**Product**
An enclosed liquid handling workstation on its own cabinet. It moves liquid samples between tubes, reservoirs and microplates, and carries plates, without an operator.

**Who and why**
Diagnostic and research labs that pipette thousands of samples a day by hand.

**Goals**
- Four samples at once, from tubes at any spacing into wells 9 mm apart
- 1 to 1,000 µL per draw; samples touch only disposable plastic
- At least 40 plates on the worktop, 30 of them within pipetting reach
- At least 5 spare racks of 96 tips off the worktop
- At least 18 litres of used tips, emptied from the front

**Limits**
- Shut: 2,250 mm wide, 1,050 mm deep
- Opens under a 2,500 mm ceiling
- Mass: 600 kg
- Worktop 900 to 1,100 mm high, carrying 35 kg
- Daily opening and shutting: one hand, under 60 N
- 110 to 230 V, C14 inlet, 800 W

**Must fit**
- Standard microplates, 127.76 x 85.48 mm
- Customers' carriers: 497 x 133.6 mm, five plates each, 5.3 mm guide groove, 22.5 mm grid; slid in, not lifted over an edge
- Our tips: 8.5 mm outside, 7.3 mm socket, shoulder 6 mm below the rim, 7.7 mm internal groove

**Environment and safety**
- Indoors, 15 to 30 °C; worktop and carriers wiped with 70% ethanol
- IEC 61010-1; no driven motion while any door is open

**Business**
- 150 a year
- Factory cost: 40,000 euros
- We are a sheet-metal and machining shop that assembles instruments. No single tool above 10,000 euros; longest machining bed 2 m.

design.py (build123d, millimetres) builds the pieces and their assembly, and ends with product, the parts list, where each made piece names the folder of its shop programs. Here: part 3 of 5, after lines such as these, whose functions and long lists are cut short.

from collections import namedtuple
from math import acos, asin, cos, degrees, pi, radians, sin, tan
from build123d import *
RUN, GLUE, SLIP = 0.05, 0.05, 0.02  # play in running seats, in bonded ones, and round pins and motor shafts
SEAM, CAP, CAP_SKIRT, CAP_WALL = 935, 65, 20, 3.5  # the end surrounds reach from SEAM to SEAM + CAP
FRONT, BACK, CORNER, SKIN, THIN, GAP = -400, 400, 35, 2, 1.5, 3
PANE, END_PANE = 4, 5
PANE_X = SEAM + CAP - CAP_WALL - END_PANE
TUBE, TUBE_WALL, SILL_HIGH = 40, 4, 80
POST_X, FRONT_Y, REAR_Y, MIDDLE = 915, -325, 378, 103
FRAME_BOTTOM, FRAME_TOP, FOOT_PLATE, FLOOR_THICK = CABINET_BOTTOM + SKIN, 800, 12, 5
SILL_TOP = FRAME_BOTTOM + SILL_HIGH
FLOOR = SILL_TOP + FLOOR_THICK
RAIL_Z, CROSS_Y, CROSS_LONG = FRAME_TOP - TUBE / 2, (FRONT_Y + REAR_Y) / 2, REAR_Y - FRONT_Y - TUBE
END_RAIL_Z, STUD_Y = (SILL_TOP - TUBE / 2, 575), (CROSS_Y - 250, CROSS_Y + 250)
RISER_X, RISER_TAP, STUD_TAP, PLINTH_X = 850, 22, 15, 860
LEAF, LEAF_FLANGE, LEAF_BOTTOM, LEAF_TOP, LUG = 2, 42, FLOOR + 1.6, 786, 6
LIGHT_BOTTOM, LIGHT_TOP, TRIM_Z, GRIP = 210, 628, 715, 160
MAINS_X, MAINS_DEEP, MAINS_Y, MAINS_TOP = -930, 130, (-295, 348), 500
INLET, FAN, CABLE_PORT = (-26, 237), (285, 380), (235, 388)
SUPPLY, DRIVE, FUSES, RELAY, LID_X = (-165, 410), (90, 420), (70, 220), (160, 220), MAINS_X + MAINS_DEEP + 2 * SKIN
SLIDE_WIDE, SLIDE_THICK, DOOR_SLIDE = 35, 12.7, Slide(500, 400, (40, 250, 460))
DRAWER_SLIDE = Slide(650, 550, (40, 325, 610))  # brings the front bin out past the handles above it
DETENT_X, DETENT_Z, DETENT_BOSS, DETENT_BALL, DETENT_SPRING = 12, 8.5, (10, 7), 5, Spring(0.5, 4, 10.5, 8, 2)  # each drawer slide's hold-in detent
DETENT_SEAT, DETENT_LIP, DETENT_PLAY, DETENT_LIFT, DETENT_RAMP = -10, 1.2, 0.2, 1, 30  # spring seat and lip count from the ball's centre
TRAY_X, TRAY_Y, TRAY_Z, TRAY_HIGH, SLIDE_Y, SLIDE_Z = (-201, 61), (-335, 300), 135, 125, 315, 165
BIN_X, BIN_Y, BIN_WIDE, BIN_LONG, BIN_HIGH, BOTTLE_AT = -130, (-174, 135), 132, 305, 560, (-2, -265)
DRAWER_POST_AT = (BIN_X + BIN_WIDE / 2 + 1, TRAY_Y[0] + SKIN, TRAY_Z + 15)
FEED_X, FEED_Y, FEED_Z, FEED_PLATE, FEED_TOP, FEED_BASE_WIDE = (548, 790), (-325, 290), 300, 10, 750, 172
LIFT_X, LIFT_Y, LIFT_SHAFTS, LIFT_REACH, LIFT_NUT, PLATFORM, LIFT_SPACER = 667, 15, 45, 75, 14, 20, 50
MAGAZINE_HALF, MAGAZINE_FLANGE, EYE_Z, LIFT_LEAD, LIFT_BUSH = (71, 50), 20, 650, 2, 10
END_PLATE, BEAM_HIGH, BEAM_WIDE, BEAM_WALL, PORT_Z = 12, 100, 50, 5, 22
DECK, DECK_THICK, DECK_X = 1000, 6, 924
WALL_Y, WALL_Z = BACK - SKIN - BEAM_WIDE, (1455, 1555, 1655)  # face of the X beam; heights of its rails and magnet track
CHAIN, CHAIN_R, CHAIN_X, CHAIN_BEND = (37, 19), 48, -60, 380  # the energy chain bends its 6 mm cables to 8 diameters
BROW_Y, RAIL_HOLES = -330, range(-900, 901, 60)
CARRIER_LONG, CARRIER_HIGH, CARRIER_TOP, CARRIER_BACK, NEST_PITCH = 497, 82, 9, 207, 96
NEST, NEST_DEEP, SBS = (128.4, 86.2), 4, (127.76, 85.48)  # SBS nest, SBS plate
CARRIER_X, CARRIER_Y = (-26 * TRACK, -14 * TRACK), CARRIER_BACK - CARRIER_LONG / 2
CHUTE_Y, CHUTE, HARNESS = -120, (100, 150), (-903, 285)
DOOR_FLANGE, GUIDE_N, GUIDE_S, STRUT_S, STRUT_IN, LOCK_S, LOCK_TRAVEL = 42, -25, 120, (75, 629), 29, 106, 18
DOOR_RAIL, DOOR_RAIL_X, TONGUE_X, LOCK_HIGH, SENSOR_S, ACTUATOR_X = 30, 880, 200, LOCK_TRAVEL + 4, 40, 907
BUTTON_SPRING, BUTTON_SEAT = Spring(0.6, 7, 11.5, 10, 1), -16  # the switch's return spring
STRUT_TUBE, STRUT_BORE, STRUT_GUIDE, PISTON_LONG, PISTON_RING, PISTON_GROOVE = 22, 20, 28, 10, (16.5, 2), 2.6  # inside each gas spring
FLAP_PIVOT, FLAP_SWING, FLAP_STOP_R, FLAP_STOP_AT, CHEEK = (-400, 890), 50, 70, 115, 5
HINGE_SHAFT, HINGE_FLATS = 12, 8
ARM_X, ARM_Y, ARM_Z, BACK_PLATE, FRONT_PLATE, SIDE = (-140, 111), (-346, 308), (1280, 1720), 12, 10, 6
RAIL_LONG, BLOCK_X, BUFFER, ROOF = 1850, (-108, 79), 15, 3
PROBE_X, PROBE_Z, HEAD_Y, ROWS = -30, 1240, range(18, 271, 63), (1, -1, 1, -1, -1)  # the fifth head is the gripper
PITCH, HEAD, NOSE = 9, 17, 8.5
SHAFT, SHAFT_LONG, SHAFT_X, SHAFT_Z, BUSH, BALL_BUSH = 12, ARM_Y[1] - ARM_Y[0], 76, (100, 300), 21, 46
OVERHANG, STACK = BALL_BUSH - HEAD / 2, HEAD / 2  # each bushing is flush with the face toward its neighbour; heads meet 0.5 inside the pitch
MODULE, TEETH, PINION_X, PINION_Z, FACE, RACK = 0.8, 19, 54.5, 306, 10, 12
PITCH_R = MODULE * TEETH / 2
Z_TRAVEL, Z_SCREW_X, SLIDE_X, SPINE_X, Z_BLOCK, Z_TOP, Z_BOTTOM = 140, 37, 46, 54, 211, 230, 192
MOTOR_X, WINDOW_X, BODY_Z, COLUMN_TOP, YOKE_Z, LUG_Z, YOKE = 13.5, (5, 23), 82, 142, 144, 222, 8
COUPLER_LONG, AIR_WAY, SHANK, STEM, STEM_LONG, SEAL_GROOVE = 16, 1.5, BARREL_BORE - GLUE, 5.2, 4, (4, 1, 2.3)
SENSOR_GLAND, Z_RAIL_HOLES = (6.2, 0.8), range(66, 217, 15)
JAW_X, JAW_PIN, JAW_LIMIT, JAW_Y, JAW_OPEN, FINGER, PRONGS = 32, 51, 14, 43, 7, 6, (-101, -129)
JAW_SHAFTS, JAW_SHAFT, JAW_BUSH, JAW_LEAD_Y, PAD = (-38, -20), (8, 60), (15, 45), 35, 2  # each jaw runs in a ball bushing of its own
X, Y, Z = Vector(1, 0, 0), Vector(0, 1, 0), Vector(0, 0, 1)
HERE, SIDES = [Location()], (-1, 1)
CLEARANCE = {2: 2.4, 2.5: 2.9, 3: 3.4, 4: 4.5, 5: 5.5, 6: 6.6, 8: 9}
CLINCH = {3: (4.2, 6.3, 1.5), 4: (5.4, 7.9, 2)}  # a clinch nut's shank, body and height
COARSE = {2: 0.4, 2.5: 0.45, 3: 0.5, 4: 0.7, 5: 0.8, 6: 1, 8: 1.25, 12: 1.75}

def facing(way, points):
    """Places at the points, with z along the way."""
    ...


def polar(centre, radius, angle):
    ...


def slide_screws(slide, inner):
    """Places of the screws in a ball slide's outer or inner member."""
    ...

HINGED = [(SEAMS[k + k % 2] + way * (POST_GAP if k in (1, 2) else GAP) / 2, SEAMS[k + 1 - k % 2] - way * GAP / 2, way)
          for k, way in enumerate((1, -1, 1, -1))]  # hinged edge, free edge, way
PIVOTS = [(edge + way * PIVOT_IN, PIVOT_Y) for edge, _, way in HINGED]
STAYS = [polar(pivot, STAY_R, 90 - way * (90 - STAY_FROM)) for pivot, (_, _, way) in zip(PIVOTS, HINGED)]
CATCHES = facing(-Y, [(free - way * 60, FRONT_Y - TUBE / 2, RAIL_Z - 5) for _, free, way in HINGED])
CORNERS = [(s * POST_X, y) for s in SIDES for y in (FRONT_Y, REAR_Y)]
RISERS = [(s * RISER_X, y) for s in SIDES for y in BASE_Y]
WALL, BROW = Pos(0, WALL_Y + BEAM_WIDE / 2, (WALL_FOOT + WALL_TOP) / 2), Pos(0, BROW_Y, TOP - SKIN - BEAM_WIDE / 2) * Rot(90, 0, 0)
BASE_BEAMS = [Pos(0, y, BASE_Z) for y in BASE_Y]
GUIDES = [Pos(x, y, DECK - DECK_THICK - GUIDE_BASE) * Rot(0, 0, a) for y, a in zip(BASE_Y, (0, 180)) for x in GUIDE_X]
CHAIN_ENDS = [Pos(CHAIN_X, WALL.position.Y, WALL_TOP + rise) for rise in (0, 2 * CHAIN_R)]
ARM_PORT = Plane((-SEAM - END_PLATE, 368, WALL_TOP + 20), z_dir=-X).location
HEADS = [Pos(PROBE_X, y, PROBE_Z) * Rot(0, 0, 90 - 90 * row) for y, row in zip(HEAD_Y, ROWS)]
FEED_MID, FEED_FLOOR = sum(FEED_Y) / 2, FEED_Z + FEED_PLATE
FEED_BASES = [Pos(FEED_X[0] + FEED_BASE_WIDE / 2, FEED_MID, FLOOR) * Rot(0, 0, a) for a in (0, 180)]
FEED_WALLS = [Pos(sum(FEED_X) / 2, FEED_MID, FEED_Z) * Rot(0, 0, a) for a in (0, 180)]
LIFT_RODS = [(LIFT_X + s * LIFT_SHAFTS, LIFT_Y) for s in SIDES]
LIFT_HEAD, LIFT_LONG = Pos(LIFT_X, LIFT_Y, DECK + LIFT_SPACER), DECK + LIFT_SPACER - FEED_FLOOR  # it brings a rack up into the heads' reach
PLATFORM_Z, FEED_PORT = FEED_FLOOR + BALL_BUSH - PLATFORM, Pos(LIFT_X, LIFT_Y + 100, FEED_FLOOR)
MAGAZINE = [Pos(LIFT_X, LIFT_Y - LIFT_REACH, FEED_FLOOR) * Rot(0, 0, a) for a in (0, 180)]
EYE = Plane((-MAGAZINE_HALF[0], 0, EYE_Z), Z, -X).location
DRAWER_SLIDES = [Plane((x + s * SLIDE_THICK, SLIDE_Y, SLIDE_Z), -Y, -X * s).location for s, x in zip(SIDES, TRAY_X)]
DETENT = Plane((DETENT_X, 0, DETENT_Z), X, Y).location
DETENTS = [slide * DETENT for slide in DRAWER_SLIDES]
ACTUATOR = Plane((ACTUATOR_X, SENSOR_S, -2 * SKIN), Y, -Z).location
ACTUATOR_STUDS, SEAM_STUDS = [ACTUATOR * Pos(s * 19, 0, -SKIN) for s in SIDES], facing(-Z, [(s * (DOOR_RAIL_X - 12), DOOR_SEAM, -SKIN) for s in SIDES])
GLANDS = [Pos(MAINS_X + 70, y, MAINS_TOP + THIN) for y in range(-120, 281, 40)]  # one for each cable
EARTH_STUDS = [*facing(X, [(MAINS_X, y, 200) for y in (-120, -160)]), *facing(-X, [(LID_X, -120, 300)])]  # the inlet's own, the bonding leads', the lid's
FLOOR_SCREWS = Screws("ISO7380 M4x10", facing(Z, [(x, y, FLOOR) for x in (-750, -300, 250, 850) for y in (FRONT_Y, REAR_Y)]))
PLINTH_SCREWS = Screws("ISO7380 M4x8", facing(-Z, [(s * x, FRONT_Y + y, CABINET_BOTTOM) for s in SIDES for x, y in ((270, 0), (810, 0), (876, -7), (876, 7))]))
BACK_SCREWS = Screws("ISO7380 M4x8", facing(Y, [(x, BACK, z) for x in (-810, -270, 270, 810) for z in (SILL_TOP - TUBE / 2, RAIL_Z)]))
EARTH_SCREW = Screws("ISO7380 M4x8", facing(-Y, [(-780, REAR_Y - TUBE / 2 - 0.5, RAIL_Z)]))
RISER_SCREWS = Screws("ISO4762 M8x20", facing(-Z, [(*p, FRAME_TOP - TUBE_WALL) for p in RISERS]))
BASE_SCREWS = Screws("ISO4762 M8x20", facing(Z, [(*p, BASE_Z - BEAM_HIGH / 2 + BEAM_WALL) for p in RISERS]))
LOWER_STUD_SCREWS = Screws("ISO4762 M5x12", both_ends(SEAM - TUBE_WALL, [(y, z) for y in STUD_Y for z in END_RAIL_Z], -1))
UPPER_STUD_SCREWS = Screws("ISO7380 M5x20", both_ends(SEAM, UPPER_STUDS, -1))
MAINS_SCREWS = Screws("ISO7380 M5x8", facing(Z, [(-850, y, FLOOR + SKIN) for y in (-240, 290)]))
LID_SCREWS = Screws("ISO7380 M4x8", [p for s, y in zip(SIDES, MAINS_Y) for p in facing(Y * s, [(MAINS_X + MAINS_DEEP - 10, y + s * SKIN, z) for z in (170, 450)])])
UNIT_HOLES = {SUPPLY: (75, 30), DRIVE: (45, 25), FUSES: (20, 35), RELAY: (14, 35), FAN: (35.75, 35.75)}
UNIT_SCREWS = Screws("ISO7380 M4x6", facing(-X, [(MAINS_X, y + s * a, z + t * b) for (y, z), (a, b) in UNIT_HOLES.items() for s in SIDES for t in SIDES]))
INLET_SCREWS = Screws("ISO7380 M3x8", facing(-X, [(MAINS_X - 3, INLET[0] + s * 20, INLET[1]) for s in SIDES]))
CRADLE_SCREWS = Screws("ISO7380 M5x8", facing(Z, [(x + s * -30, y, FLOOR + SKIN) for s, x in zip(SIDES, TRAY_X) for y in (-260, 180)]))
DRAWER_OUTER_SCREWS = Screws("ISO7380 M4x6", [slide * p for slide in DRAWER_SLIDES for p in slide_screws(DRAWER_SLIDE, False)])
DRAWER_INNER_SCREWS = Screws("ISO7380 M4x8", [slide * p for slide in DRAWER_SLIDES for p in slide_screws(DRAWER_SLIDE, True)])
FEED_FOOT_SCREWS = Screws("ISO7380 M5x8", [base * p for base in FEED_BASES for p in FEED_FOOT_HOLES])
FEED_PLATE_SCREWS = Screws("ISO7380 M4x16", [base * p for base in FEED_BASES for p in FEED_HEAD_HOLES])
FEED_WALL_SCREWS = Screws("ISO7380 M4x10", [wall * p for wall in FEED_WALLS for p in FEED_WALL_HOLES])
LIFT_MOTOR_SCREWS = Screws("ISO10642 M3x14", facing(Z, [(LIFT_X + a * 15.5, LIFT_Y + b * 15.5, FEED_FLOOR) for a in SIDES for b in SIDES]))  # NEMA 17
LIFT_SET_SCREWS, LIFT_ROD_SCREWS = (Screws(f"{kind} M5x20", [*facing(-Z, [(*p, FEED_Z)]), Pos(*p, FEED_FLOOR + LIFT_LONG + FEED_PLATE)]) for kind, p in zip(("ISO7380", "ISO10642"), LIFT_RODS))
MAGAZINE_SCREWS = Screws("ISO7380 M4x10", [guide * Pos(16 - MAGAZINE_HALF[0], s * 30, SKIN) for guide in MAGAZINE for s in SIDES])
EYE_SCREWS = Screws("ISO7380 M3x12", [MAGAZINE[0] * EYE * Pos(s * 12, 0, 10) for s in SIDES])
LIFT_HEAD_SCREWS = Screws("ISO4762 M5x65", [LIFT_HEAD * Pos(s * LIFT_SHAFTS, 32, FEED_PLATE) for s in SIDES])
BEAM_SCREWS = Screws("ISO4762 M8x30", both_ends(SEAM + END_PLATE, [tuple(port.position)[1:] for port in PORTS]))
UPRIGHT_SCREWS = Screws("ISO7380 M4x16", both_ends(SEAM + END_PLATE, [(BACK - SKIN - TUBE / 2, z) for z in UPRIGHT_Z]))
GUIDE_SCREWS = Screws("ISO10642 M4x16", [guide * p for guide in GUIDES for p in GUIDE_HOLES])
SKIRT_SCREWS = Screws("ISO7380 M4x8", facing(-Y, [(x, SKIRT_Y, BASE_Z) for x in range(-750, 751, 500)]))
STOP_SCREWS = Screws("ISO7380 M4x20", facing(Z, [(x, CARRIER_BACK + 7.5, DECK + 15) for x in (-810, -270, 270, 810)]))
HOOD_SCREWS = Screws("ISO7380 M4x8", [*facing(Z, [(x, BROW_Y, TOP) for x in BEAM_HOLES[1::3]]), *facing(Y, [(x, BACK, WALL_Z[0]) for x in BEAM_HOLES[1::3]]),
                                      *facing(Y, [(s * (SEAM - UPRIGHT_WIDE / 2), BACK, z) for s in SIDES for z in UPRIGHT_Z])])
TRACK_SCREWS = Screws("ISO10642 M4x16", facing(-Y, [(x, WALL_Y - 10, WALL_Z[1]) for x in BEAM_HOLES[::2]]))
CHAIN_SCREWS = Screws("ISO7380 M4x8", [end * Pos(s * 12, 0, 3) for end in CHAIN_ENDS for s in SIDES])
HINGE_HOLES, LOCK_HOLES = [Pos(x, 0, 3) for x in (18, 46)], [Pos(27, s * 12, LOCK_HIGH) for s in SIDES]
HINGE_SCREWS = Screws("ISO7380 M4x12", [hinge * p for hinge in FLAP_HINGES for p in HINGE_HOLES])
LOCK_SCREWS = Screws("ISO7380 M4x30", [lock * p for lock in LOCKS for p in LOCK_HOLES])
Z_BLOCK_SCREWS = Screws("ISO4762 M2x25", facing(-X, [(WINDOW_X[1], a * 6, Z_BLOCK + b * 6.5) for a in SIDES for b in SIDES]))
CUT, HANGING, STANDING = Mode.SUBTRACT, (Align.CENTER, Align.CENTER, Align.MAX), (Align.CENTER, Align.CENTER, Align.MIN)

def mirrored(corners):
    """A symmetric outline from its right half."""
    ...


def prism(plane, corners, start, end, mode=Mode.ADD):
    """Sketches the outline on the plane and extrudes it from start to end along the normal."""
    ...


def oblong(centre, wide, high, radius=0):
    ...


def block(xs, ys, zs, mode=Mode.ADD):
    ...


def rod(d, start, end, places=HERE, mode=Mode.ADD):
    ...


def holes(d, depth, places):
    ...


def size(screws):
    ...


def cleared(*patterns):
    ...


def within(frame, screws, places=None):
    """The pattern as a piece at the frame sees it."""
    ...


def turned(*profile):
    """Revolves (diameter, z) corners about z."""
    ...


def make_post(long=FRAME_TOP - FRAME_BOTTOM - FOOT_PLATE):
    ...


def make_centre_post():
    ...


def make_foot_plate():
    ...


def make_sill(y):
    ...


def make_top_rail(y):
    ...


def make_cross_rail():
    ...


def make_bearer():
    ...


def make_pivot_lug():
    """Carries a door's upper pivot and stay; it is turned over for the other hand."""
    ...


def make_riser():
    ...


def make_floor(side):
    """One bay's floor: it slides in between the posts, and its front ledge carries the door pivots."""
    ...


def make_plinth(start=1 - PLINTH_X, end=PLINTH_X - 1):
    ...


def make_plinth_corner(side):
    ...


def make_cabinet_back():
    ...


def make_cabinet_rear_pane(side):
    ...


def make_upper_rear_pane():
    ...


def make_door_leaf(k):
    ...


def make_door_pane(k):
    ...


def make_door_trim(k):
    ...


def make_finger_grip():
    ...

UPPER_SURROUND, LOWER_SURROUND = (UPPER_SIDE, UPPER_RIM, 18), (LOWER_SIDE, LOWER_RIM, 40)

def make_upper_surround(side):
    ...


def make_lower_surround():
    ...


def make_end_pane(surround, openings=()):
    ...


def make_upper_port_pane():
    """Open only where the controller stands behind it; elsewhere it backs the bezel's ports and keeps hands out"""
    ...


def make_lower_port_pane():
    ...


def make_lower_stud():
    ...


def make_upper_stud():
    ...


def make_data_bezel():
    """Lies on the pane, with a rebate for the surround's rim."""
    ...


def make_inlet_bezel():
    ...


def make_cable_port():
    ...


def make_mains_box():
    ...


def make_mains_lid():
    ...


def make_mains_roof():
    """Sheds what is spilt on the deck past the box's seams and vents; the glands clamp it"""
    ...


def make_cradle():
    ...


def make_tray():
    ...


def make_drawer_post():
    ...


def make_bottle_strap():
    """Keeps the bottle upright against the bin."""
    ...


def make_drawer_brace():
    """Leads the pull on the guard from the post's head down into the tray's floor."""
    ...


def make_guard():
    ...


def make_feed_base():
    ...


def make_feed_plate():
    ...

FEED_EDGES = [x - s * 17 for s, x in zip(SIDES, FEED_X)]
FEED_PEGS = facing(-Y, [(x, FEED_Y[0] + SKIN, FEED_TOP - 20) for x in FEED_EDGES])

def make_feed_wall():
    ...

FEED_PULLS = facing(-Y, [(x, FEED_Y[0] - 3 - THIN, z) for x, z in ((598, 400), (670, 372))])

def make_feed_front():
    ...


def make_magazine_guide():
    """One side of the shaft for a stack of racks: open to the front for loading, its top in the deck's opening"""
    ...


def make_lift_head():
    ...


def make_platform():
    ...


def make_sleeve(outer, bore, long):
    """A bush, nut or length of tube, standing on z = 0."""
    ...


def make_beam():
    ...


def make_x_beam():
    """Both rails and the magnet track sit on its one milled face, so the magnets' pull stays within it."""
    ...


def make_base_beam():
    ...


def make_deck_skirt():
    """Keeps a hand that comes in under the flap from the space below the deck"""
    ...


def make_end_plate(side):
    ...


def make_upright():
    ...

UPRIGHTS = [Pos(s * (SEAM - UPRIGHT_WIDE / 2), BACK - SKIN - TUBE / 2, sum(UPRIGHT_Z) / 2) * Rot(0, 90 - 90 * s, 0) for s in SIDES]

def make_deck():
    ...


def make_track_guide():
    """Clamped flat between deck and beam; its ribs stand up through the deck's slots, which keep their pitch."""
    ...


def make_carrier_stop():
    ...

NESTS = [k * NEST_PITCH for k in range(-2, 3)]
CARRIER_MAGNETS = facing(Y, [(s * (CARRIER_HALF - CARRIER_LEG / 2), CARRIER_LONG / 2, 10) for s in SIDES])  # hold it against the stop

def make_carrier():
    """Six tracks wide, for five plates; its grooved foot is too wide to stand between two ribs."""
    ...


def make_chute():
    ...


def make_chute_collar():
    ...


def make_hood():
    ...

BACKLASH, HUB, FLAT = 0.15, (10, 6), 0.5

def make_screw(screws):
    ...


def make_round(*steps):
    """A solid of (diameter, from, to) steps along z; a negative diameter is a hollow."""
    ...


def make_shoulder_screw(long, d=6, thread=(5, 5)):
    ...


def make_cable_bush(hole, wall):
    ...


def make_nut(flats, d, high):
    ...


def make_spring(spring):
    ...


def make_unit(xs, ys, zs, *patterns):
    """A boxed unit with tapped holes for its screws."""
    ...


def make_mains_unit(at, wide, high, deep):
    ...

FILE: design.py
def make_inlet():
    """C14 inlet with its rocker above."""
    with BuildPart() as inlet:
        prism(Plane.YZ, oblong(INLET, 50, 66, 4), MAINS_X - 3, MAINS_X)
        prism(Plane.YZ, oblong(INLET, 28, 60, 1), MAINS_X, MAINS_X + 40)
        prism(Plane.YZ, oblong((INLET[0], INLET[1] - 15), 24.5, 17, 2), MAINS_X - 3, MAINS_X + 14, CUT)
        prism(Plane.YZ, oblong((INLET[0], INLET[1] + 17), 19, 13, 1), MAINS_X - 7, MAINS_X - 3)
        cleared(INLET_SCREWS)
    return inlet.part


def make_slide_outer(slide):
    with BuildPart() as outer:
        block((0, slide.long), (-SLIDE_WIDE / 2, SLIDE_WIDE / 2), (0, 11))
        prism(Plane.YZ, mirrored([(15.5, 5), (15.5, 9), (13.5, 9), (13.5, 11)]), 0, slide.long, CUT)
        block((5, 15 + slide.travel), (6, 12), (2, 5), CUT)
        rod(4, 0, 5, [Pos(x, 0) for x in slide.holes], CUT)
    return outer.part


def make_slide_inner(slide):
    with BuildPart() as inner:
        prism(Plane.YZ, mirrored([(15.45, 5.05), (15.45, 8.95), (13, 8.95), (13, SLIDE_THICK)]), 0, slide.long)
        block((5, 15), (7, 11), (2.5, 6))
        rod(4, 5, SLIDE_THICK, [Pos(x, 0) for x in slide.holes], CUT)
    return inner.part


def make_drawer_slide():
    """A boss at its rear end holds the detent's spring and ball behind a crimped lip."""
    bore, mouth = DETENT_BALL + RUN, (DETENT_BALL**2 - 4 * (DETENT_LIP - DETENT_PLAY) ** 2) ** 0.5
    with BuildPart() as pocket:
        turned((0, DETENT_SEAT), (bore, DETENT_SEAT), (bore, DETENT_LIP - 0.3), (mouth, DETENT_LIP), (0, DETENT_LIP))
    with BuildPart() as outer:
        add(make_slide_outer(DRAWER_SLIDE))
        prism(Plane(DETENT), oblong((0, 0), *DETENT_BOSS), -SLIDE_WIDE / 2, DETENT_LIP)
        add(DETENT * pocket.part, mode=CUT)
    return outer.part


def make_drawer_runner():
    """Its rear end is a tongue with a cam: the ball bears on the front flank and holds the drawer against its stop; the rear flank leads in."""
    r, ramp, high = DETENT_BALL / 2, radians(DETENT_RAMP), 2 * DETENT_LIFT
    crest, flank, brow = r - DETENT_LIFT, high / tan(ramp), DETENT_X - r * tan(ramp / 2) - DETENT_LIFT / tan(ramp)
    cam = [(2 * DETENT_X, crest + high), (brow + flank, crest + high), (brow, crest), (flank, crest), (0, crest + high)]
    with BuildPart() as inner:
        add(make_slide_inner(DRAWER_SLIDE))
        prism(Plane.XY, [(0, -SLIDE_WIDE), (2 * DETENT_X, -SLIDE_WIDE), *cam], 0, SLIDE_THICK, CUT)
    return inner.part


def make_detent_ball():
    with BuildPart() as ball:
        Sphere(DETENT_BALL / 2)
    return ball.part


STRUT_LONG, STRUT_AXIS = STRUT_S[1] - STRUT_S[0], facing(X, [(0, 0, STRUT_IN)])
PISTON = STRUT_AXIS[0] * Pos(0, 0, STRUT_LONG - 30 - PISTON_LONG / 2)


def make_strut_tube():
    """It is the upper part, so that the oil lies on the rod's seal."""
    with BuildPart() as cylinder:
        rod(14, SLIDE_THICK + SKIN, STRUT_IN + 10, [Pos(STRUT_LONG, 0)])
        rod(STRUT_TUBE, STRUT_LONG - 470, STRUT_LONG - 5, STRUT_AXIS)
        for d, start in ((6.1, 0), (STRUT_BORE, STRUT_GUIDE)):
            rod(d, STRUT_LONG - 470 + start, STRUT_LONG - 20, STRUT_AXIS, CUT)
        rod(6, 0, STRUT_IN - 1, [Pos(STRUT_LONG, 0)], CUT)
    return cylinder.part

def make_strut_rod():
    """The gas pushes it out; its piston has a port for the gas, and a groove for the ring that brakes it in the tube."""
    with BuildPart() as piston:
        rod(12, 0, STRUT_IN + 6)
        rod(6, 4, STRUT_LONG - 30, STRUT_AXIS)
        rod(PISTON_RING[0], -PISTON_GROOVE / 2, PISTON_GROOVE / 2, [PISTON])
        for s in SIDES:
            rod(STRUT_BORE - 2 * RUN, s * PISTON_GROOVE / 2, s * PISTON_LONG / 2, [PISTON])
        holes(1, PISTON_LONG, [PISTON * Pos(STRUT_BORE / 4, 0, PISTON_LONG / 2)])
        rod(6, 0, 15, mode=CUT)
    return piston.part


def make_hinge_housing():
    with BuildPart() as housing:
        prism(Plane.XY, oblong((21, 0), 66, 24, 11), 0, 3)
        rod(22, 0, 20)
        rod(HINGE_SHAFT, 0, 18, mode=CUT)
        cleared(within(None, HINGE_SCREWS, HINGE_HOLES))
    return housing.part


def make_hinge_shaft():
    end = -END_PLATE - CHEEK - GAP
    with BuildPart() as shaft:
        rod(HINGE_SHAFT, end, 18)
        for s in SIDES:
            block((s * HINGE_FLATS / 2, s * HINGE_SHAFT), (-HINGE_SHAFT, HINGE_SHAFT), (end, -END_PLATE), CUT)
    return shaft.part


def make_lock_body():
    with BuildPart() as lock:
        block((-7, 35), (-20, 20), (0, LOCK_HIGH))
        add(make_round((8.1, 0, 1), (11, 1, LOCK_HIGH - 1)), mode=CUT)
        cleared(within(None, LOCK_SCREWS, LOCK_HOLES))
    return lock.part


def make_sensor(sizes, frame, screws):
    """A sensor's case, with through holes for its screws."""
    with BuildPart() as sensor:
        Box(*sizes, align=STANDING)
        cleared(within(frame, screws))
    return sensor.part


def make_actuator():
    with BuildPart() as actuator:
        Box(26, 22, 10, align=STANDING)
        prism(Plane.XY, oblong((0, 0), 50, 22, 3), 0, 3)
        rod(CLEARANCE[4], 0, 10, [ACTUATOR.inverse() * p for p in ACTUATOR_STUDS], CUT)
    return actuator.part


def make_chain_end():
    with BuildPart() as end:
        Box(44, *CHAIN, align=STANDING)
        block((-22, 22), (4 - CHAIN[0] / 2, CHAIN[0] / 2 - 4), (3, CHAIN[1]), CUT)
        cleared(within(CHAIN_ENDS[0], CHAIN_SCREWS))
    return end.part


def make_pad():
    with BuildPart() as pad:
        turned((0, 0), (8, 0), (6.7, -PAD), (0, -PAD))
    return pad.part


def make_pull():
    with BuildPart() as pull:
        prism(Plane.XY, oblong((0, 0), 48, 66, 3), 0, 8)
        prism(Plane.XY, oblong((0, 0), 36, 36, 1), -THIN, 0)
        prism(Plane.XY, oblong((0, 0), 40, 40, 1), -THIN - 2, -THIN)
        prism(Plane.XY, oblong((0, 0), 32, 32, 3), 0, 8, CUT)
    return pull.part


def make_bin():
    with BuildPart() as waste:
        prism(Plane.XY, oblong((0, 0), BIN_WIDE, BIN_LONG, 10), 0, BIN_HIGH)
        prism(Plane.XY, oblong((0, 0), BIN_WIDE - 4, BIN_LONG - 4, 8), 2, BIN_HIGH, CUT)
    return waste.part


def make_bottle():
    with BuildPart() as bottle:
        turned((0, 0), (112, 0), (112, 170), (45, 225), (54, 225), (54, 250), (12, 250), (12, 292), (8, 292), (8, 245), (41, 225), (108, 169), (108, 2), (0, 2))
    return bottle.part


def make_x_rail():
    with BuildPart() as rail:
        prism(Plane.YZ, [(-n, z) for z, n in mirrored([(7.5, 0), (7.5, 6), (5.5, 8), (7.5, 10), (7.5, 15)])], -RAIL_LONG / 2, RAIL_LONG / 2)
        for d, depth in ((4.5, 15), (7.5, 5.3)):
            holes(d, depth, facing(-Y, [(x, -15, 0) for x in RAIL_HOLES]))
    return rail.part


X_BLOCK_HOLES = facing(-Y, [(a * 13, -28, b * 13) for a in SIDES for b in SIDES])


def make_x_block():
    with BuildPart() as carriage:
        block((-30.5, 30.5), (-28, -4.3), (-17, 17))
        prism(Plane.YZ, [(-n, z) for z, n in mirrored([(7.55, 0), (7.55, 6), (5.55, 8), (7.55, 10), (7.55, 15.05)])], -31, 31, CUT)
        holes(4, 6, X_BLOCK_HOLES)
    return carriage.part


def make_magnet_track():
    with BuildPart() as track:
        block((-RAIL_LONG / 2, RAIL_LONG / 2), (WALL_Y - 10, WALL_Y), (WALL_Z[1] - 25, WALL_Z[1] + 25))
        cleared(TRACK_SCREWS)
    return track.part


Z_RAIL_SECTION = [(3.5, 0), (3.5, 2), (2.8, 2.8), (3.5, 3.6), (3.5, 4.8)]
Z_BLOCK_FLOOR = SLIDE_X - WINDOW_X[1] + 2.5  # the block's holes are 2.5 deep


def make_z_rail():
    with BuildPart() as rail:
        prism(Plane.XY, [(SPINE_X - n, y) for y, n in mirrored(Z_RAIL_SECTION)], Z_BOTTOM - Z_TRAVEL + 3, Z_TOP - 3)
        for d, depth in ((2.4, 4.8), (4.2, 2.3)):
            holes(d, depth, facing(-X, [(SPINE_X - 4.8, 0, z) for z in Z_RAIL_HOLES]))
    return rail.part


def make_z_block():
    with BuildPart() as carriage:
        block((SLIDE_X, SPINE_X - 1.5), (-HEAD / 2, HEAD / 2), (Z_BLOCK - 15.4, Z_BLOCK + 15.4))
        holes(2, Z_BLOCK_FLOOR, Z_BLOCK_SCREWS.places)
        prism(Plane.XY, [(SPINE_X - n * 1.01, y + 0.04) for y, n in Z_RAIL_SECTION] + [(SPINE_X - n * 1.01, -y - 0.04) for y, n in Z_RAIL_SECTION[::-1]], 0, Z_TOP, CUT)
    return carriage.part


def make_motor(long, shaft, d=16, nose=10):
    """A servo motor with encoder that stands on z = 0, its threaded nose below."""
    return make_round((d, 2.5, long), (nose + 1.5, 0, 2.5), (nose, -6, 0), (-shaft - 0.04, -6, 10))


def make_flatted_shaft(d, long):
    """A gear motor's output shaft, with its flat toward +x."""
    with BuildPart() as shaft:
        rod(d, -long, 10)
        block((d / 2 - FLAT, d), (-d, d), (-long, -10), CUT)
    return shaft.part


def make_set_screw(d, long):
    with BuildPart() as screw:
        turned((0, 0), (d, 0), (d, 0.12 * d - long), (0.76 * d, -long), (0, -long))
        prism(Plane.XY, [polar((0, 0), 0.29 * d, a) for a in range(0, 360, 60)], -0.39 * long, 0, CUT)
    return screw.part


def make_lift_motor():
    with BuildPart() as motor:
        add(make_unit((LIFT_X - 21, LIFT_X + 21), (LIFT_Y - 21, LIFT_Y + 21), (FEED_Z - 48, FEED_Z), LIFT_MOTOR_SCREWS))
        rod(22, FEED_Z, FEED_Z + 2, [Pos(LIFT_X, LIFT_Y)])
        rod(8.04, FEED_Z - 30, FEED_Z + 2, [Pos(LIFT_X, LIFT_Y)], CUT)
    return motor.part


RACK_HIGH, WARE_BODY, WARE_FLANGE, WARE_SKIRT = 60, (123.5, 81.5), 6.1, 2


def make_labware(high, d, depth):
    """A plate or tip rack on the SBS footprint, with 96 places at 9; its skirt stacks on the one below."""
    with BuildPart() as ware:
        prism(Plane.XY, oblong((0, 0), *SBS, 3), 0, WARE_FLANGE)
        prism(Plane.XY, oblong((0, 0), *WARE_BODY, 3), WARE_FLANGE, high)
        prism(Plane.XY, oblong((0, 0), WARE_BODY[0] + 0.5, WARE_BODY[1] + 0.5, 3), 0, WARE_SKIRT, CUT)
        prism(Plane.XY, oblong((0, 0), 118, 77, 3), 0, high - depth - 1 if high < 20 else high - depth, CUT)
        holes(d, depth, [Pos(0, 0, high) * p for p in GridLocations(PITCH, PITCH, 12, 8).local_locations])
    return ware.part


def make_tip():
    """From below: cone, tapered seal seat, seat for the stop disk, groove whose upper flank the squeezed ring lifts, and lead-in."""
    with BuildPart() as tip:
        turned((NOSE, 10), (NOSE, 0), (6.8, 0), (1, -50), (0.5, -50), (5.18, 0), (6.1, 2.6), (6.1, STEM_LONG), (7.3, STEM_LONG),
               (7.3, 5.75), (7.7, 5.9), (7.7, 6.45), (7.3, 6.6), (7.3, 9), (7.9, 10))
    return tip.part


# ---- The bill of materials, filled as the copies are placed
FRAME, SHEET, DARK_SHEET = ("mild steel S235", "#5d6470 paint"), ("steel DC01", "#8d939c paint"), ("steel DC01", "#363b4e paint")
LIGHT_SKIN, GREY_SKIN, DARK_SKIN = (("aluminium 5052-H32", f"{colour} paint") for colour in ("#d6d5d4", "#777b8c", "#454a5e"))
PLATE, PROFILE, BLACK_PLATE = ("aluminium 6061-T6", "aluminium"), ("aluminium 6063-T6", "aluminium"), ("aluminium 6061-T6", "black anodised aluminium")
GLAZING, SHELL = ("acrylic", "clear blue"), ("ABS", "#dcdbda paint")
STAINLESS, BRONZE, BRASS, ACETAL = ("stainless steel 316", "stainless steel"), ("phosphor bronze", "bronze"), ("brass C360", "brass"), ("acetal (POM)", "black plastic")
PIECES, COPIES = {}, {}


def copies(name, piece, entry, places, frames):
    PIECES[name], COPIES[name] = entry, [(k, frame * p) for k, frame in enumerate(frames) for p in places]
    return [place * piece for _, place in COPIES[name]]


def made(name, piece, stuff, places=HERE, frames=HERE, **more):
    return copies(name, piece, dict(folder=name.lower().replace(" ", "_"), material=stuff[0], finish=stuff[1], **more), places, frames)


def bought(name, piece, what, places=HERE, frames=HERE, **more):
    return copies(name, piece, dict(bought=what, **more), places, frames)


def screwed(name, screws, frames=HERE):
    return bought(name, make_screw(screws), screws.code, screws.places, frames)


def thread(d, start, end, male=True, pitch=None):
    return {"male": male, "d": d, "pitch": pitch or COARSE[d], "from": (0, 0, start), "to": (0, 0, end)}


def sockets(d, places, start, end):
    """Tapped holes of a bought unit, from start to end under each place."""
    return [{**thread(d, 0, 0, False), "from": (p * Pos(0, 0, -start)).position, "to": (p * Pos(0, 0, -end)).position} for p in places]


def mains_unit(name, at, sizes, what, **more):
    k = list(UNIT_HOLES).index(at)
    return bought(name, make_mains_unit(at, *sizes), what, threads=sockets(4, UNIT_SCREWS.places[4 * k:4 * k + 4], SKIN, 7), **more)


def clinch_nuts(name, screws, grip):
    d, _ = size(screws)
    shank, body, high = CLINCH[d]
    return bought(name, make_round((shank, -0.9, 0), (body, 0, high), (-d, -0.9, high)), f"CLINCH M{d:g}", [p * Pos(0, 0, -grip) * Rot(180, 0, 0) for p in screws.places])


def guide_shafts(name, long, places):
    return bought(name, make_round((SHAFT, 0, long), (-5, 0, 14), (-5, long - 14, long)), f"hardened and ground shaft {SHAFT} x {long}, ends tapped M5", places,
                  finish="stainless steel", material="steel", threads=[thread(5, 0, 14, False), thread(5, long - 14, long, False)])


def motor(name, long, shaft, what, place, frames, d=16, nose=10):
    return bought(name, make_motor(long, shaft, d, nose), what, [place], frames, finish="black steel", material="steel", grams=long * d * d // 280, threads=[thread(nose, 0, -6, pitch=1)])


def spindle(name, d, long, what, place, frames, lead=None):
    return bought(name, make_round((d, -long, 10)), what, [place], frames, finish="stainless steel", material="stainless steel", threads=[thread(d, -6, -long, pitch=lead)])


def lead_nut(name, outer, d, long, lead, what, place, frames=HERE):
    return bought(name, make_sleeve(outer, d, long), what, [place], frames, finish="bronze", material="bronze", threads=[thread(d, 0, long, False, lead)])


def slide_member(name, piece, what, slide, inner, places):
    return bought(name, piece, what, places, finish="stainless steel",
                  material="steel", grams=slide.long * (0.5 if inner else 0.7), threads=sockets(4, slide_screws(slide, inner), SKIN, SKIN + (7.5 if inner else 5)))


def each(*names, of=None):
    """The names of these pieces' copies; with of, only those on that head."""
    return [f"{name}-{n}" for name in names for n, (k, _) in enumerate(COPIES[name], 1) if of in (None, k)]


def put(names, way, travel=300):
    return {"put": each(names) if isinstance(names, str) else names, "from": way, "travel": travel}


def driven(*names, of=None, only=slice(None), travel=60, then=()):
    """Steps that put screws and the like in along their own axes; then is the rest of their way out."""
    ways = {}
    for name in names:
        for n, (k, place) in list(enumerate(COPIES[name], 1))[only]:
            if of in (None, k):
                ways.setdefault(tuple(round(v, 4) + 0.0 for v in place.z_axis.direction), []).append(f"{name}-{n}")
    return [{"put": found, "path": [Vector(way) * travel, *then]} for way, found in ways.items()]


def group(name, way, travel, *steps):
    return [{"group": name, "steps": list(steps)}, put([f"@{name}"], way, travel)]


def first(*names):
    return {"put": list(names)}


def joined(how, *pairs):
    return [[a if a[-1].isdigit() and "-" in a else f"{a}-1", b if b[-1].isdigit() and "-" in b else f"{b}-1", how] for a, b in pairs]


def joint(name, kind, on, at, axis, span=None, **more):
    return {"name": name, "type": kind, "on": on, "moves": name, "at": at, "axis": axis, **({"range": sorted(span)} if span else {}), **more}


if __name__ == "__main__":
    NUMBERS = "one", "two", "three", "four"
    Y_DRIVE, Z_DRIVE = "gear motor 16 mm with index encoder, 24 V 4 W", "servo motor 16 mm with index encoder and Tr6x1 lead screw, 24 V 8 W"
    P_DRIVE, S_DRIVE = "servo motor 16 mm with index encoder and precision lead screw 4 x 1, 24 V 4 W", "gear motor 16 mm with index encoder and M4 lead screw, 24 V 2 W"
    W_DRIVE, J_DRIVE = "gear motor 22 mm with index encoder, 24 V 6 W", "gear motor 16 mm with index encoder and right- and left-hand M4 screw, 24 V 2 W"
    L_DRIVE, STRUT = "stepper motor NEMA 17 with Tr8x2 lead screw, 24 V 15 W", "gas spring 77 N compressed, 70 N extended, 400 stroke, with friction stop 15 N"
    BUSHING = f"linear ball bushing {SHAFT} x {BUSH} x {BALL_BUSH}"
    DOOR_GUIDE, DRAWER_GUIDE = (f"telescopic ball slide {slide.long} x {SLIDE_WIDE}, {slide.travel} travel" for slide in (DOOR_SLIDE, DRAWER_SLIDE))
    DRAWER_GUIDE += f", with hold-in ball detent 5 N: spring {DETENT_SPRING.rate} N/mm, free length {DETENT_SPRING.free}"
    HINGE, DOOR_LOCK = "one-way torque hinge 8 N m", "solenoid door lock with safety contact, 24 V 5 W"
    PUSH = f"push button switch 16 mm, lit, 24 V, 3.5 N, with return spring {BUTTON_SPRING.rate} N/mm, free length {BUTTON_SPRING.free}"
    X_GUIDE, Z_GUIDE = "linear ball guide size 15, 1850 long", "miniature linear ball guide size 7, 172 long"
    STEEL = dict(finish="stainless steel", material="steel")
    WIRE = dict(finish="stainless steel", material="spring steel")
    BLACK = dict(finish="black plastic", material="plastic")
    SHOULDER = dict(**STEEL, threads=[thread(5, 0, -5)])
    shoulder_screw, bushing = make_shoulder_screw(4), make_sleeve(BUSH, SHAFT + 0.02, BALL_BUSH)
    CARRIERS = [Pos(x, CARRIER_Y, DECK) for x in CARRIER_X]
    FOREMOST = [ARM_Y[0] + OVERHANG + v for v in (0, STACK, 2 * STACK, 3 * STACK, 3 * STACK + BALL_BUSH)]
    REARMOST = [ARM_Y[1] - OVERHANG - BALL_BUSH - STACK * k for k in (3, 2, 1, 0)] + [ARM_Y[1] - OVERHANG]
    NEST_Z, LIFT = CARRIER_HIGH - NEST_DEEP, Pos(LIFT_X, LIFT_Y, PLATFORM_Z)
    PINIONS = [head * Pos(PINION_X, 0, PINION_Z) * Rot(0, 0, 180 + row * degrees((y - sum(ARM_Y) / 2) / PITCH_R)) for head, y, row in zip(HEADS, HEAD_Y, ROWS)]
    JAWS = [Pos(0, s * (JAW_Y + FINGER / 2), 0) for s in SIDES]
    assembly = Compound(children=[
        # Cabinet frame
        *made("Post", make_post(), FRAME, [Pos(*p, FRAME_BOTTOM + FOOT_PLATE) for p in CORNERS]),  # Post
        *made("Foot plate", make_foot_plate(), FRAME, [Pos(*p, FRAME_BOTTOM) for p in CORNERS]),  # Foot plate
        *made("Front sill", make_sill(FRONT_Y), FRAME),  # Front sill
        *made("Rear sill", make_sill(REAR_Y), FRAME),  # Rear sill
        *made("Front rail", make_top_rail(FRONT_Y), FRAME),  # Front rail
        *made("Rear rail", make_top_rail(REAR_Y), FRAME),  # Rear rail
        *made("Centre post", make_centre_post(), FRAME, [Pos(MIDDLE, y, SILL_TOP) for y in (FRONT_Y, REAR_Y)]),  # Centre post
        *made("Cross rail", make_cross_rail(), FRAME, [*(Pos(s * POST_X, CROSS_Y, z) * Rot(0, 90 - 90 * s, 0) for s in SIDES for z in END_RAIL_Z), Pos(MIDDLE, CROSS_Y, END_RAIL_Z[0])]),  # Cross rail
        *made("Bearer", make_bearer(), FRAME, [Pos(s * RISER_X, CROSS_Y, RAIL_Z) for s in SIDES]),  # Bearer
        *made("Pivot lug", make_pivot_lug(), FRAME, [Pos(*p, LEAF_TOP + 1 + LUG / 2) * Rot(0, 90 - 90 * way, 0) for p, (_, _, way) in zip(PIVOTS, HINGED)]),  # Pivot lug
        *bought("Foot", make_round((48, 0, 9), (19, 9, 18), (12, 18, 60)), "levelling foot M12 x 42", [Pos(*p) for p in CORNERS], **STEEL, threads=[thread(12, 18, 60)]),  # Foot
        *bought("Foot nut", make_nut(18, 12, 6), "ISO4035 M12", [Pos(*p, FRAME_BOTTOM - 6) for p in CORNERS]),  # Foot nut
        *made("Left floor", make_floor(-1), PLATE),  # Left floor
        *made("Right floor", make_floor(1), PLATE),  # Right floor
        *screwed("Floor screw", FLOOR_SCREWS),  # Floor screw
        *made("Plinth", make_plinth(), DARK_SKIN),  # Plinth
        *made("Left plinth corner", make_plinth_corner(-1), LIGHT_SKIN),  # Left plinth corner
        *made("Right plinth corner", make_plinth_corner(1), LIGHT_SKIN),  # Right plinth corner
        *screwed("Plinth screw", PLINTH_SCREWS),  # Plinth screw
        *made("Cabinet back", make_cabinet_back(), DARK_SKIN),  # Cabinet back
        *made("Left rear pane", make_cabinet_rear_pane(-1), GLAZING),  # Left rear pane
        *made("Right rear pane", make_cabinet_rear_pane(1), GLAZING),  # Right rear pane
        *screwed("Back screw", BACK_SCREWS),  # Back screw
        # Cabinet doors
        *made("Door leaf one", make_door_leaf(0), DARK_SHEET),  # Door leaf one
        *made("Door leaf two", make_door_leaf(1), DARK_SHEET),  # Door leaf two
        *made("Door leaf three", make_door_leaf(2), DARK_SHEET),  # Door leaf three
        *made("Door leaf four", make_door_leaf(3), DARK_SHEET),  # Door leaf four
        *made("Door pane one", make_door_pane(0), GLAZING),  # Door pane one
        *made("Door pane two", make_door_pane(1), GLAZING),  # Door pane two
        *made("Door pane three", make_door_pane(2), GLAZING),  # Door pane three
        *made("Door pane four", make_door_pane(3), GLAZING),  # Door pane four
        *made("Door trim one", make_door_trim(0), LIGHT_SKIN),  # Door trim one
        *made("Door trim two", make_door_trim(1), LIGHT_SKIN),  # Door trim two
        *made("Door trim three", make_door_trim(2), LIGHT_SKIN),  # Door trim three
        *made("Door trim four", make_door_trim(3), LIGHT_SKIN),  # Door trim four
        *made("Finger grip", make_finger_grip(), PROFILE, [Pos(free - way * (GRIP / 2 - 1), FRONT + SKIN + LEAF_FLANGE, LEAF_TOP) for _, free, way in HINGED]),  # Finger grip
        *bought("Pivot washer", make_sleeve(12, 6.4, 1.6), "NYLON M6", [Pos(*p, FLOOR) for p in PIVOTS]),  # Pivot washer
        *bought("Lower pivot", shoulder_screw, "shoulder screw 6 x 4, M5", [Pos(*p, FLOOR) for p in PIVOTS], **SHOULDER),  # Lower pivot
        *bought("Upper pivot", shoulder_screw, "shoulder screw 6 x 4, M5", facing(-Z, [(*p, LEAF_TOP + 1) for p in PIVOTS]), **SHOULDER),  # Upper pivot
        *bought("Door stay", shoulder_screw, "shoulder screw 6 x 4, M5", [Pos(*p, FLOOR) for p in STAYS], **SHOULDER),  # Door stay
        *bought("Upper stay", shoulder_screw, "shoulder screw 6 x 4, M5", facing(-Z, [(*p, LEAF_TOP + 1) for p in STAYS]), **SHOULDER),  # Upper stay
        *bought("Door magnet", make_round((12, 0, FRONT_Y - TUBE / 2 - FRONT - SKIN - LEAF), (4, -6, 0)), "magnet catch with door contact on M4 stud, 35 N", CATCHES, **STEEL, threads=[thread(4, 0, -6)]),  # Door magnet
        # End surrounds
        *made("Lower surround", make_lower_surround(), SHELL, [Pos(s * SEAM, 0) * Rot(0, 0, 90 - 90 * s) for s in SIDES]),  # Lower surround
        *made("Left surround", make_upper_surround(-1), SHELL, [Pos(-SEAM, 0)]),  # Left surround
        *made("Right surround", make_upper_surround(1), SHELL, [Pos(SEAM, 0)]),  # Right surround
        *made("Lower left pane", make_lower_port_pane(), GLAZING, [Pos(-PANE_X - END_PANE / 2, 0)]),  # Lower left pane
        *made("Lower right pane", make_end_pane(LOWER_SURROUND), GLAZING, [Pos(PANE_X + END_PANE / 2, 0)]),  # Lower right pane
        *made("Upper left pane", make_upper_port_pane(), GLAZING, [Pos(-PANE_X - END_PANE / 2, 0)]),  # Upper left pane
        *made("Upper right pane", make_end_pane(UPPER_SURROUND), GLAZING, [Pos(PANE_X + END_PANE / 2, 0)]),  # Upper right pane
        *made("Lower stud", make_lower_stud(), PLATE, [p * Pos(0, 0, -TUBE_WALL) for p in LOWER_STUD_SCREWS.places]),  # Lower stud
        *made("Upper stud", make_upper_stud(), PLATE, [p * Pos(0, 0, -END_PLATE) for p in UPPER_STUD_SCREWS.places]),  # Upper stud
        *screwed("Lower stud screw", LOWER_STUD_SCREWS),  # Lower stud screw
        *screwed("Upper stud screw", UPPER_STUD_SCREWS),  # Upper stud screw
        *made("Data bezel", make_data_bezel(), SHELL, [Pos(-PANE_X - END_PANE, 0)]),  # Data bezel
        *made("Inlet bezel", make_inlet_bezel(), ("PETG", SHELL[1]), [Plane((-PANE_X - END_PANE, *INLET), -Y, -X).location]),  # Inlet bezel
        *made("Cable port", make_cable_port(), ("PA12", "#a9b4c4 paint"), [Plane((-PANE_X - END_PANE, *CABLE_PORT), -Y, -X).location]),  # Cable port
        # Mains box
        *made("Mains box", make_mains_box(), SHEET),  # Mains box
        *made("Mains lid", make_mains_lid(), SHEET),  # Mains lid
        *made("Mains roof", make_mains_roof(), SHEET),  # Mains roof
        *screwed("Mains screw", MAINS_SCREWS),  # Mains screw
        *screwed("Lid screw", LID_SCREWS),  # Lid screw
        *clinch_nuts("Lid nut", LID_SCREWS, 2 * SKIN),  # Lid nut
        *bought("Inlet", make_inlet(), "mains inlet C14 with filter, fuse 10 A and switch, 230 V", **BLACK, grams=90),  # Inlet
        *screwed("Inlet screw", INLET_SCREWS),  # Inlet screw
        *clinch_nuts("Inlet nut", INLET_SCREWS, 3 + SKIN),  # Inlet nut
        *mains_unit("Power supply", SUPPLY, (218, 105, 63), "enclosed power supply 110 to 230 V in, 24 V 600 W out", finish="aluminium", grams=1500),  # Power supply
        *mains_unit("Servo drive", DRIVE, (120, 80, 35), "two-axis servo drive 24 V 300 W", **BLACK, grams=300),  # Servo drive
        *mains_unit("Fuse block", FUSES, (60, 90, 35), "fuse block 24 V with blade fuses 10 A, 5 A, 3 A and 1 A", **BLACK, grams=90),  # Fuse block
        *mains_unit("Safety relay", RELAY, (45, 100, 100), "safety relay 24 V 20 A", finish="yellow plastic", grams=250),  # Safety relay
        *mains_unit("Fan", FAN, (80, 80, 25), "fan 80 mm, 24 V 2 W", **BLACK, grams=90),  # Fan
        *screwed("Unit screw", UNIT_SCREWS),  # Unit screw
        *bought("Earth stud", make_round((4, 0, 12)), "STUD M4x12", EARTH_STUDS),  # Earth stud
        *bought("Earth washer", make_sleeve(8, 4.3, 0.5), "toothed lock washer M4", [*(p * Pos(0, 0, SKIN) for p in EARTH_STUDS), EARTH_SCREW.places[0] * Pos(0, 0, -0.5)], **STEEL),  # Earth washer
        *bought("Earth nut", make_nut(7, 4, 3.2), "ISO4032 M4", [p * Pos(0, 0, SKIN + 0.5) for p in EARTH_STUDS]),  # Earth nut
        *screwed("Earth screw", EARTH_SCREW),  # Earth screw
        *bought("Gland", make_round((21, 0, 25), (16, -8, 0), (-10, -8, 25)), "GLAND M16", GLANDS),  # Gland
        *bought("Gland nut", make_nut(22, 16, 4), "lock nut M16 x 1.5", [p * Pos(0, 0, -THIN - SKIN - 4) for p in GLANDS], **BLACK, threads=[thread(16, 0, 4, False, 1.5)]),  # Gland nut
        # Waste drawer
        *made("Cradle", make_cradle(), SHEET),  # Cradle
        *screwed("Cradle screw", CRADLE_SCREWS),  # Cradle screw
        *slide_member("Drawer slide", make_drawer_slide(), DRAWER_GUIDE, DRAWER_SLIDE, False, DRAWER_SLIDES),  # Drawer slide
        *slide_member("Drawer runner", make_drawer_runner(), DRAWER_GUIDE, DRAWER_SLIDE, True, DRAWER_SLIDES),  # Drawer runner
        *bought("Detent ball", make_detent_ball(), DRAWER_GUIDE, DETENTS, **STEEL),  # Detent ball
        *bought("Detent spring", make_spring(DETENT_SPRING), DRAWER_GUIDE, [Pos(0, 0, DETENT_SEAT)], DETENTS, **WIRE),  # Detent spring
        *screwed("Drawer slide screw", DRAWER_OUTER_SCREWS),  # Drawer slide screw
        *screwed("Drawer runner screw", DRAWER_INNER_SCREWS),  # Drawer runner screw
        *made("Waste tray", make_tray(), DARK_SHEET),  # Waste tray
        *made("Drawer post", make_drawer_post(), ("mild steel S235", DARK_SHEET[1]), [Pos(*DRAWER_POST_AT)]),  # Drawer post
        *made("Drawer brace", make_drawer_brace(), ("mild steel S235", DARK_SHEET[1])),  # Drawer brace
        *made("Bin guard", make_guard(), ("mild steel S235", DARK_SHEET[1])),  # Bin guard

        *made("Bottle strap", make_bottle_strap(), DARK_SHEET),  # Bottle strap
        *bought("Waste bin", make_bin(), "waste bin 21 l", [Pos(BIN_X, y, TRAY_Z + SKIN) for y in BIN_Y], finish="#aab2bf plastic", material="PP", grams=900),  # Waste bin
        *bought("Waste bottle", make_bottle(), "waste bottle 1.5 l with GL45 hose cap", [Pos(*BOTTLE_AT, TRAY_Z + SKIN)], finish="white plastic", material="HDPE", grams=220),  # Waste bottle
        # Feed module
        *made("Feed base", make_feed_base(), ("steel DC01", FRAME[1]), FEED_BASES),  # Feed base
        *screwed("Feed foot screw", FEED_FOOT_SCREWS),  # Feed foot screw
        *made("Feed plate", make_feed_plate(), PLATE),  # Feed plate
        *bought("Feed bush", make_cable_bush(14, FEED_PLATE), "snap-in cable bush 10 in 14", [FEED_PORT], **BLACK),  # Feed bush
        *screwed("Feed plate screw", FEED_PLATE_SCREWS),  # Feed plate screw
        *clinch_nuts("Feed nut", FEED_PLATE_SCREWS, FEED_PLATE + SKIN),  # Feed nut
        *made("Feed wall", make_feed_wall(), SHEET, FEED_WALLS),  # Feed wall
        *screwed("Feed wall screw", FEED_WALL_SCREWS),  # Feed wall screw
        *made("Feed front", make_feed_front(), ("steel DC01", FRAME[1])),  # Feed front
        *bought("Feed pull", make_pull(), "snap-in flush pull 48 x 66", FEED_PULLS, finish="grey plastic", material="PA6"),  # Feed pull
        *bought("Feed magnet", make_round((12, 0, 3)), "MAGNET 12x3", facing(-Y, [(x, FEED_Y[0], (FEED_FLOOR + FEED_TOP) / 2) for x in FEED_EDGES])),  # Feed magnet
        *bought("Feed peg", make_round((4, 0, 12)), "STUD M4x12", FEED_PEGS),  # Feed peg
        *bought("Lift motor", make_lift_motor(), L_DRIVE, finish="black steel", material="steel", grams=380, threads=sockets(3, LIFT_MOTOR_SCREWS.places, FEED_PLATE, 15)),  # Lift motor
        *bought("Lift screw", make_round((8, -30, LIFT_LONG + 18)), L_DRIVE, [Pos(LIFT_X, LIFT_Y, FEED_Z)], **STEEL, threads=[thread(8, 10, LIFT_LONG + 10, pitch=LIFT_LEAD)]),  # Lift screw
        *screwed("Lift motor screw", LIFT_MOTOR_SCREWS),  # Lift motor screw
        *guide_shafts("Lift shaft", LIFT_LONG, [Pos(*p, FEED_FLOOR) for p in LIFT_RODS]),  # Lift shaft
        *screwed("Lift shaft screw", LIFT_ROD_SCREWS),  # Lift shaft screw
        *screwed("Lift float screw", LIFT_SET_SCREWS),  # Lift float screw
        *made("Magazine guide", make_magazine_guide(), SHEET, MAGAZINE),  # Magazine guide
        *screwed("Magazine screw", MAGAZINE_SCREWS),  # Magazine screw
        *bought("Stack sensor", make_sensor((32, 20, 10), MAGAZINE[0] * EYE, EYE_SCREWS), "diffuse photoelectric sensor, 24 V", [MAGAZINE[0] * EYE], **BLACK),  # Stack sensor
        *screwed("Stack sensor screw", EYE_SCREWS),  # Stack sensor screw
        *made("Lift head", make_lift_head(), PLATE, [LIFT_HEAD]),  # Lift head
        *bought("Lift bush", make_sleeve(LIFT_BUSH, 8 + RUN, FEED_PLATE), "sintered bronze bush 8 x 10 x 10", [LIFT_HEAD], finish="bronze", material="bronze"),  # Lift bush
        *bought("Lift spacer", make_sleeve(12, 5.3, LIFT_SPACER), "spacer 12 x 5.3 x 50", [p * Pos(0, 0, -FEED_PLATE - LIFT_SPACER) for p in LIFT_HEAD_SCREWS.places], finish="aluminium", material="aluminium"),  # Lift spacer
        *screwed("Lift head screw", LIFT_HEAD_SCREWS),  # Lift head screw
        *made("Platform", make_platform(), BLACK_PLATE, [LIFT]),  # Platform
        *lead_nut("Lift nut", LIFT_NUT, 8, PLATFORM, LIFT_LEAD, "lead screw nut Tr8x2, 14 x 20", LIFT),  # Lift nut
        *bought("Lift bushing", bushing, BUSHING, [Pos(*p, FEED_FLOOR) for p in LIFT_RODS], **STEEL),  # Lift bushing
        # Upper frame and deck
        *made("Riser", make_riser(), PLATE, [Pos(*p, FRAME_TOP) for p in RISERS]),  # Riser
        *screwed("Riser screw", RISER_SCREWS),  # Riser screw
        *made("Base beam", make_base_beam(), PROFILE, BASE_BEAMS),  # Base beam
        *screwed("Base screw", BASE_SCREWS),  # Base screw
        *made("Deck skirt", make_deck_skirt(), DARK_SKIN),  # Deck skirt
        *screwed("Skirt screw", SKIRT_SCREWS),  # Skirt screw
        *made("X beam", make_x_beam(), PROFILE, [WALL]),  # X beam
        *made("Beam", make_beam(), PROFILE, [BROW]),  # Beam
        *made("Left end plate", make_end_plate(-1), ("aluminium 6061-T6", DARK_SKIN[1])),  # Left end plate
        *made("Right end plate", make_end_plate(1), ("aluminium 6061-T6", DARK_SKIN[1])),  # Right end plate
        *screwed("Beam screw", BEAM_SCREWS),  # Beam screw
        *made("Upright", make_upright(), PROFILE, UPRIGHTS),  # Upright
        *screwed("Upright screw", UPRIGHT_SCREWS),  # Upright screw
        *made("Deck", make_deck(), PLATE),  # Deck
        *bought("Deck bush", make_cable_bush(28, DECK_THICK), "snap-in cable bush 24 in 28", [Pos(*HARNESS, DECK)], **BLACK),  # Deck bush
        *bought("End bush", make_cable_bush(28, END_PLATE), "snap-in cable bush 24 in 28, 12 long", [ARM_PORT], **BLACK),  # End bush
        *made("Track guide", make_track_guide(), ACETAL, GUIDES),  # Track guide
        *screwed("Guide screw", GUIDE_SCREWS),  # Guide screw
        *made("Carrier stop", make_carrier_stop(), ("stainless steel 430", STAINLESS[1])),  # Carrier stop
        *screwed("Stop screw", STOP_SCREWS),  # Stop screw
        *made("Tip chute", make_chute(), ("aluminium 6063-T6", "black paint"), [Pos(BIN_X, CHUTE_Y, DECK)]),  # Tip chute
        *made("Chute collar", make_chute_collar(), ("aluminium 5052-H32", "black paint"), [Pos(BIN_X, CHUTE_Y, DECK)]),  # Chute collar
        *made("Carrier", make_carrier(), ("aluminium 6063-T6", BLACK_PLATE[1]), HERE, CARRIERS),  # Carrier
        *bought("Carrier magnet", make_round((4, 0, 3)), "MAGNET 4x3", [p * Pos(0, 0, -3) for p in CARRIER_MAGNETS], CARRIERS),  # Carrier magnet
        *bought("Microplate", make_labware(14.35, 6.8, 11), "96-well plate", [CARRIERS[0] * Pos(0, y, NEST_Z) for y in NESTS[1:3]], finish="white plastic", material="PS", grams=45, prop=True),  # Microplate
        *bought("Tip rack", make_labware(RACK_HIGH, 7, 3), "rack for 96 tips", [CARRIERS[1] * Pos(0, 0, NEST_Z), *(LIFT * Pos(0, -LIFT_REACH, PLATFORM - NEST_DEEP + k * (RACK_HIGH - WARE_SKIRT)) for k in range(3))],
                finish="yellow plastic", material="PP", grams=70, prop=True),  # Tip rack
        *bought("Tip", make_tip(), "conductive tip 300 microlitres", [CARRIERS[1] * Pos(PITCH / 2, (k - 1.5) * PITCH, NEST_Z + RACK_HIGH) for k in range(4)], finish="black plastic", material="PP", prop=True),  # Tip
        *made("Hood", make_hood(), GREY_SKIN),  # Hood
        *made("Upper rear pane", make_upper_rear_pane(), GLAZING),  # Upper rear pane
        *screwed("Hood screw", HOOD_SCREWS),  # Hood screw
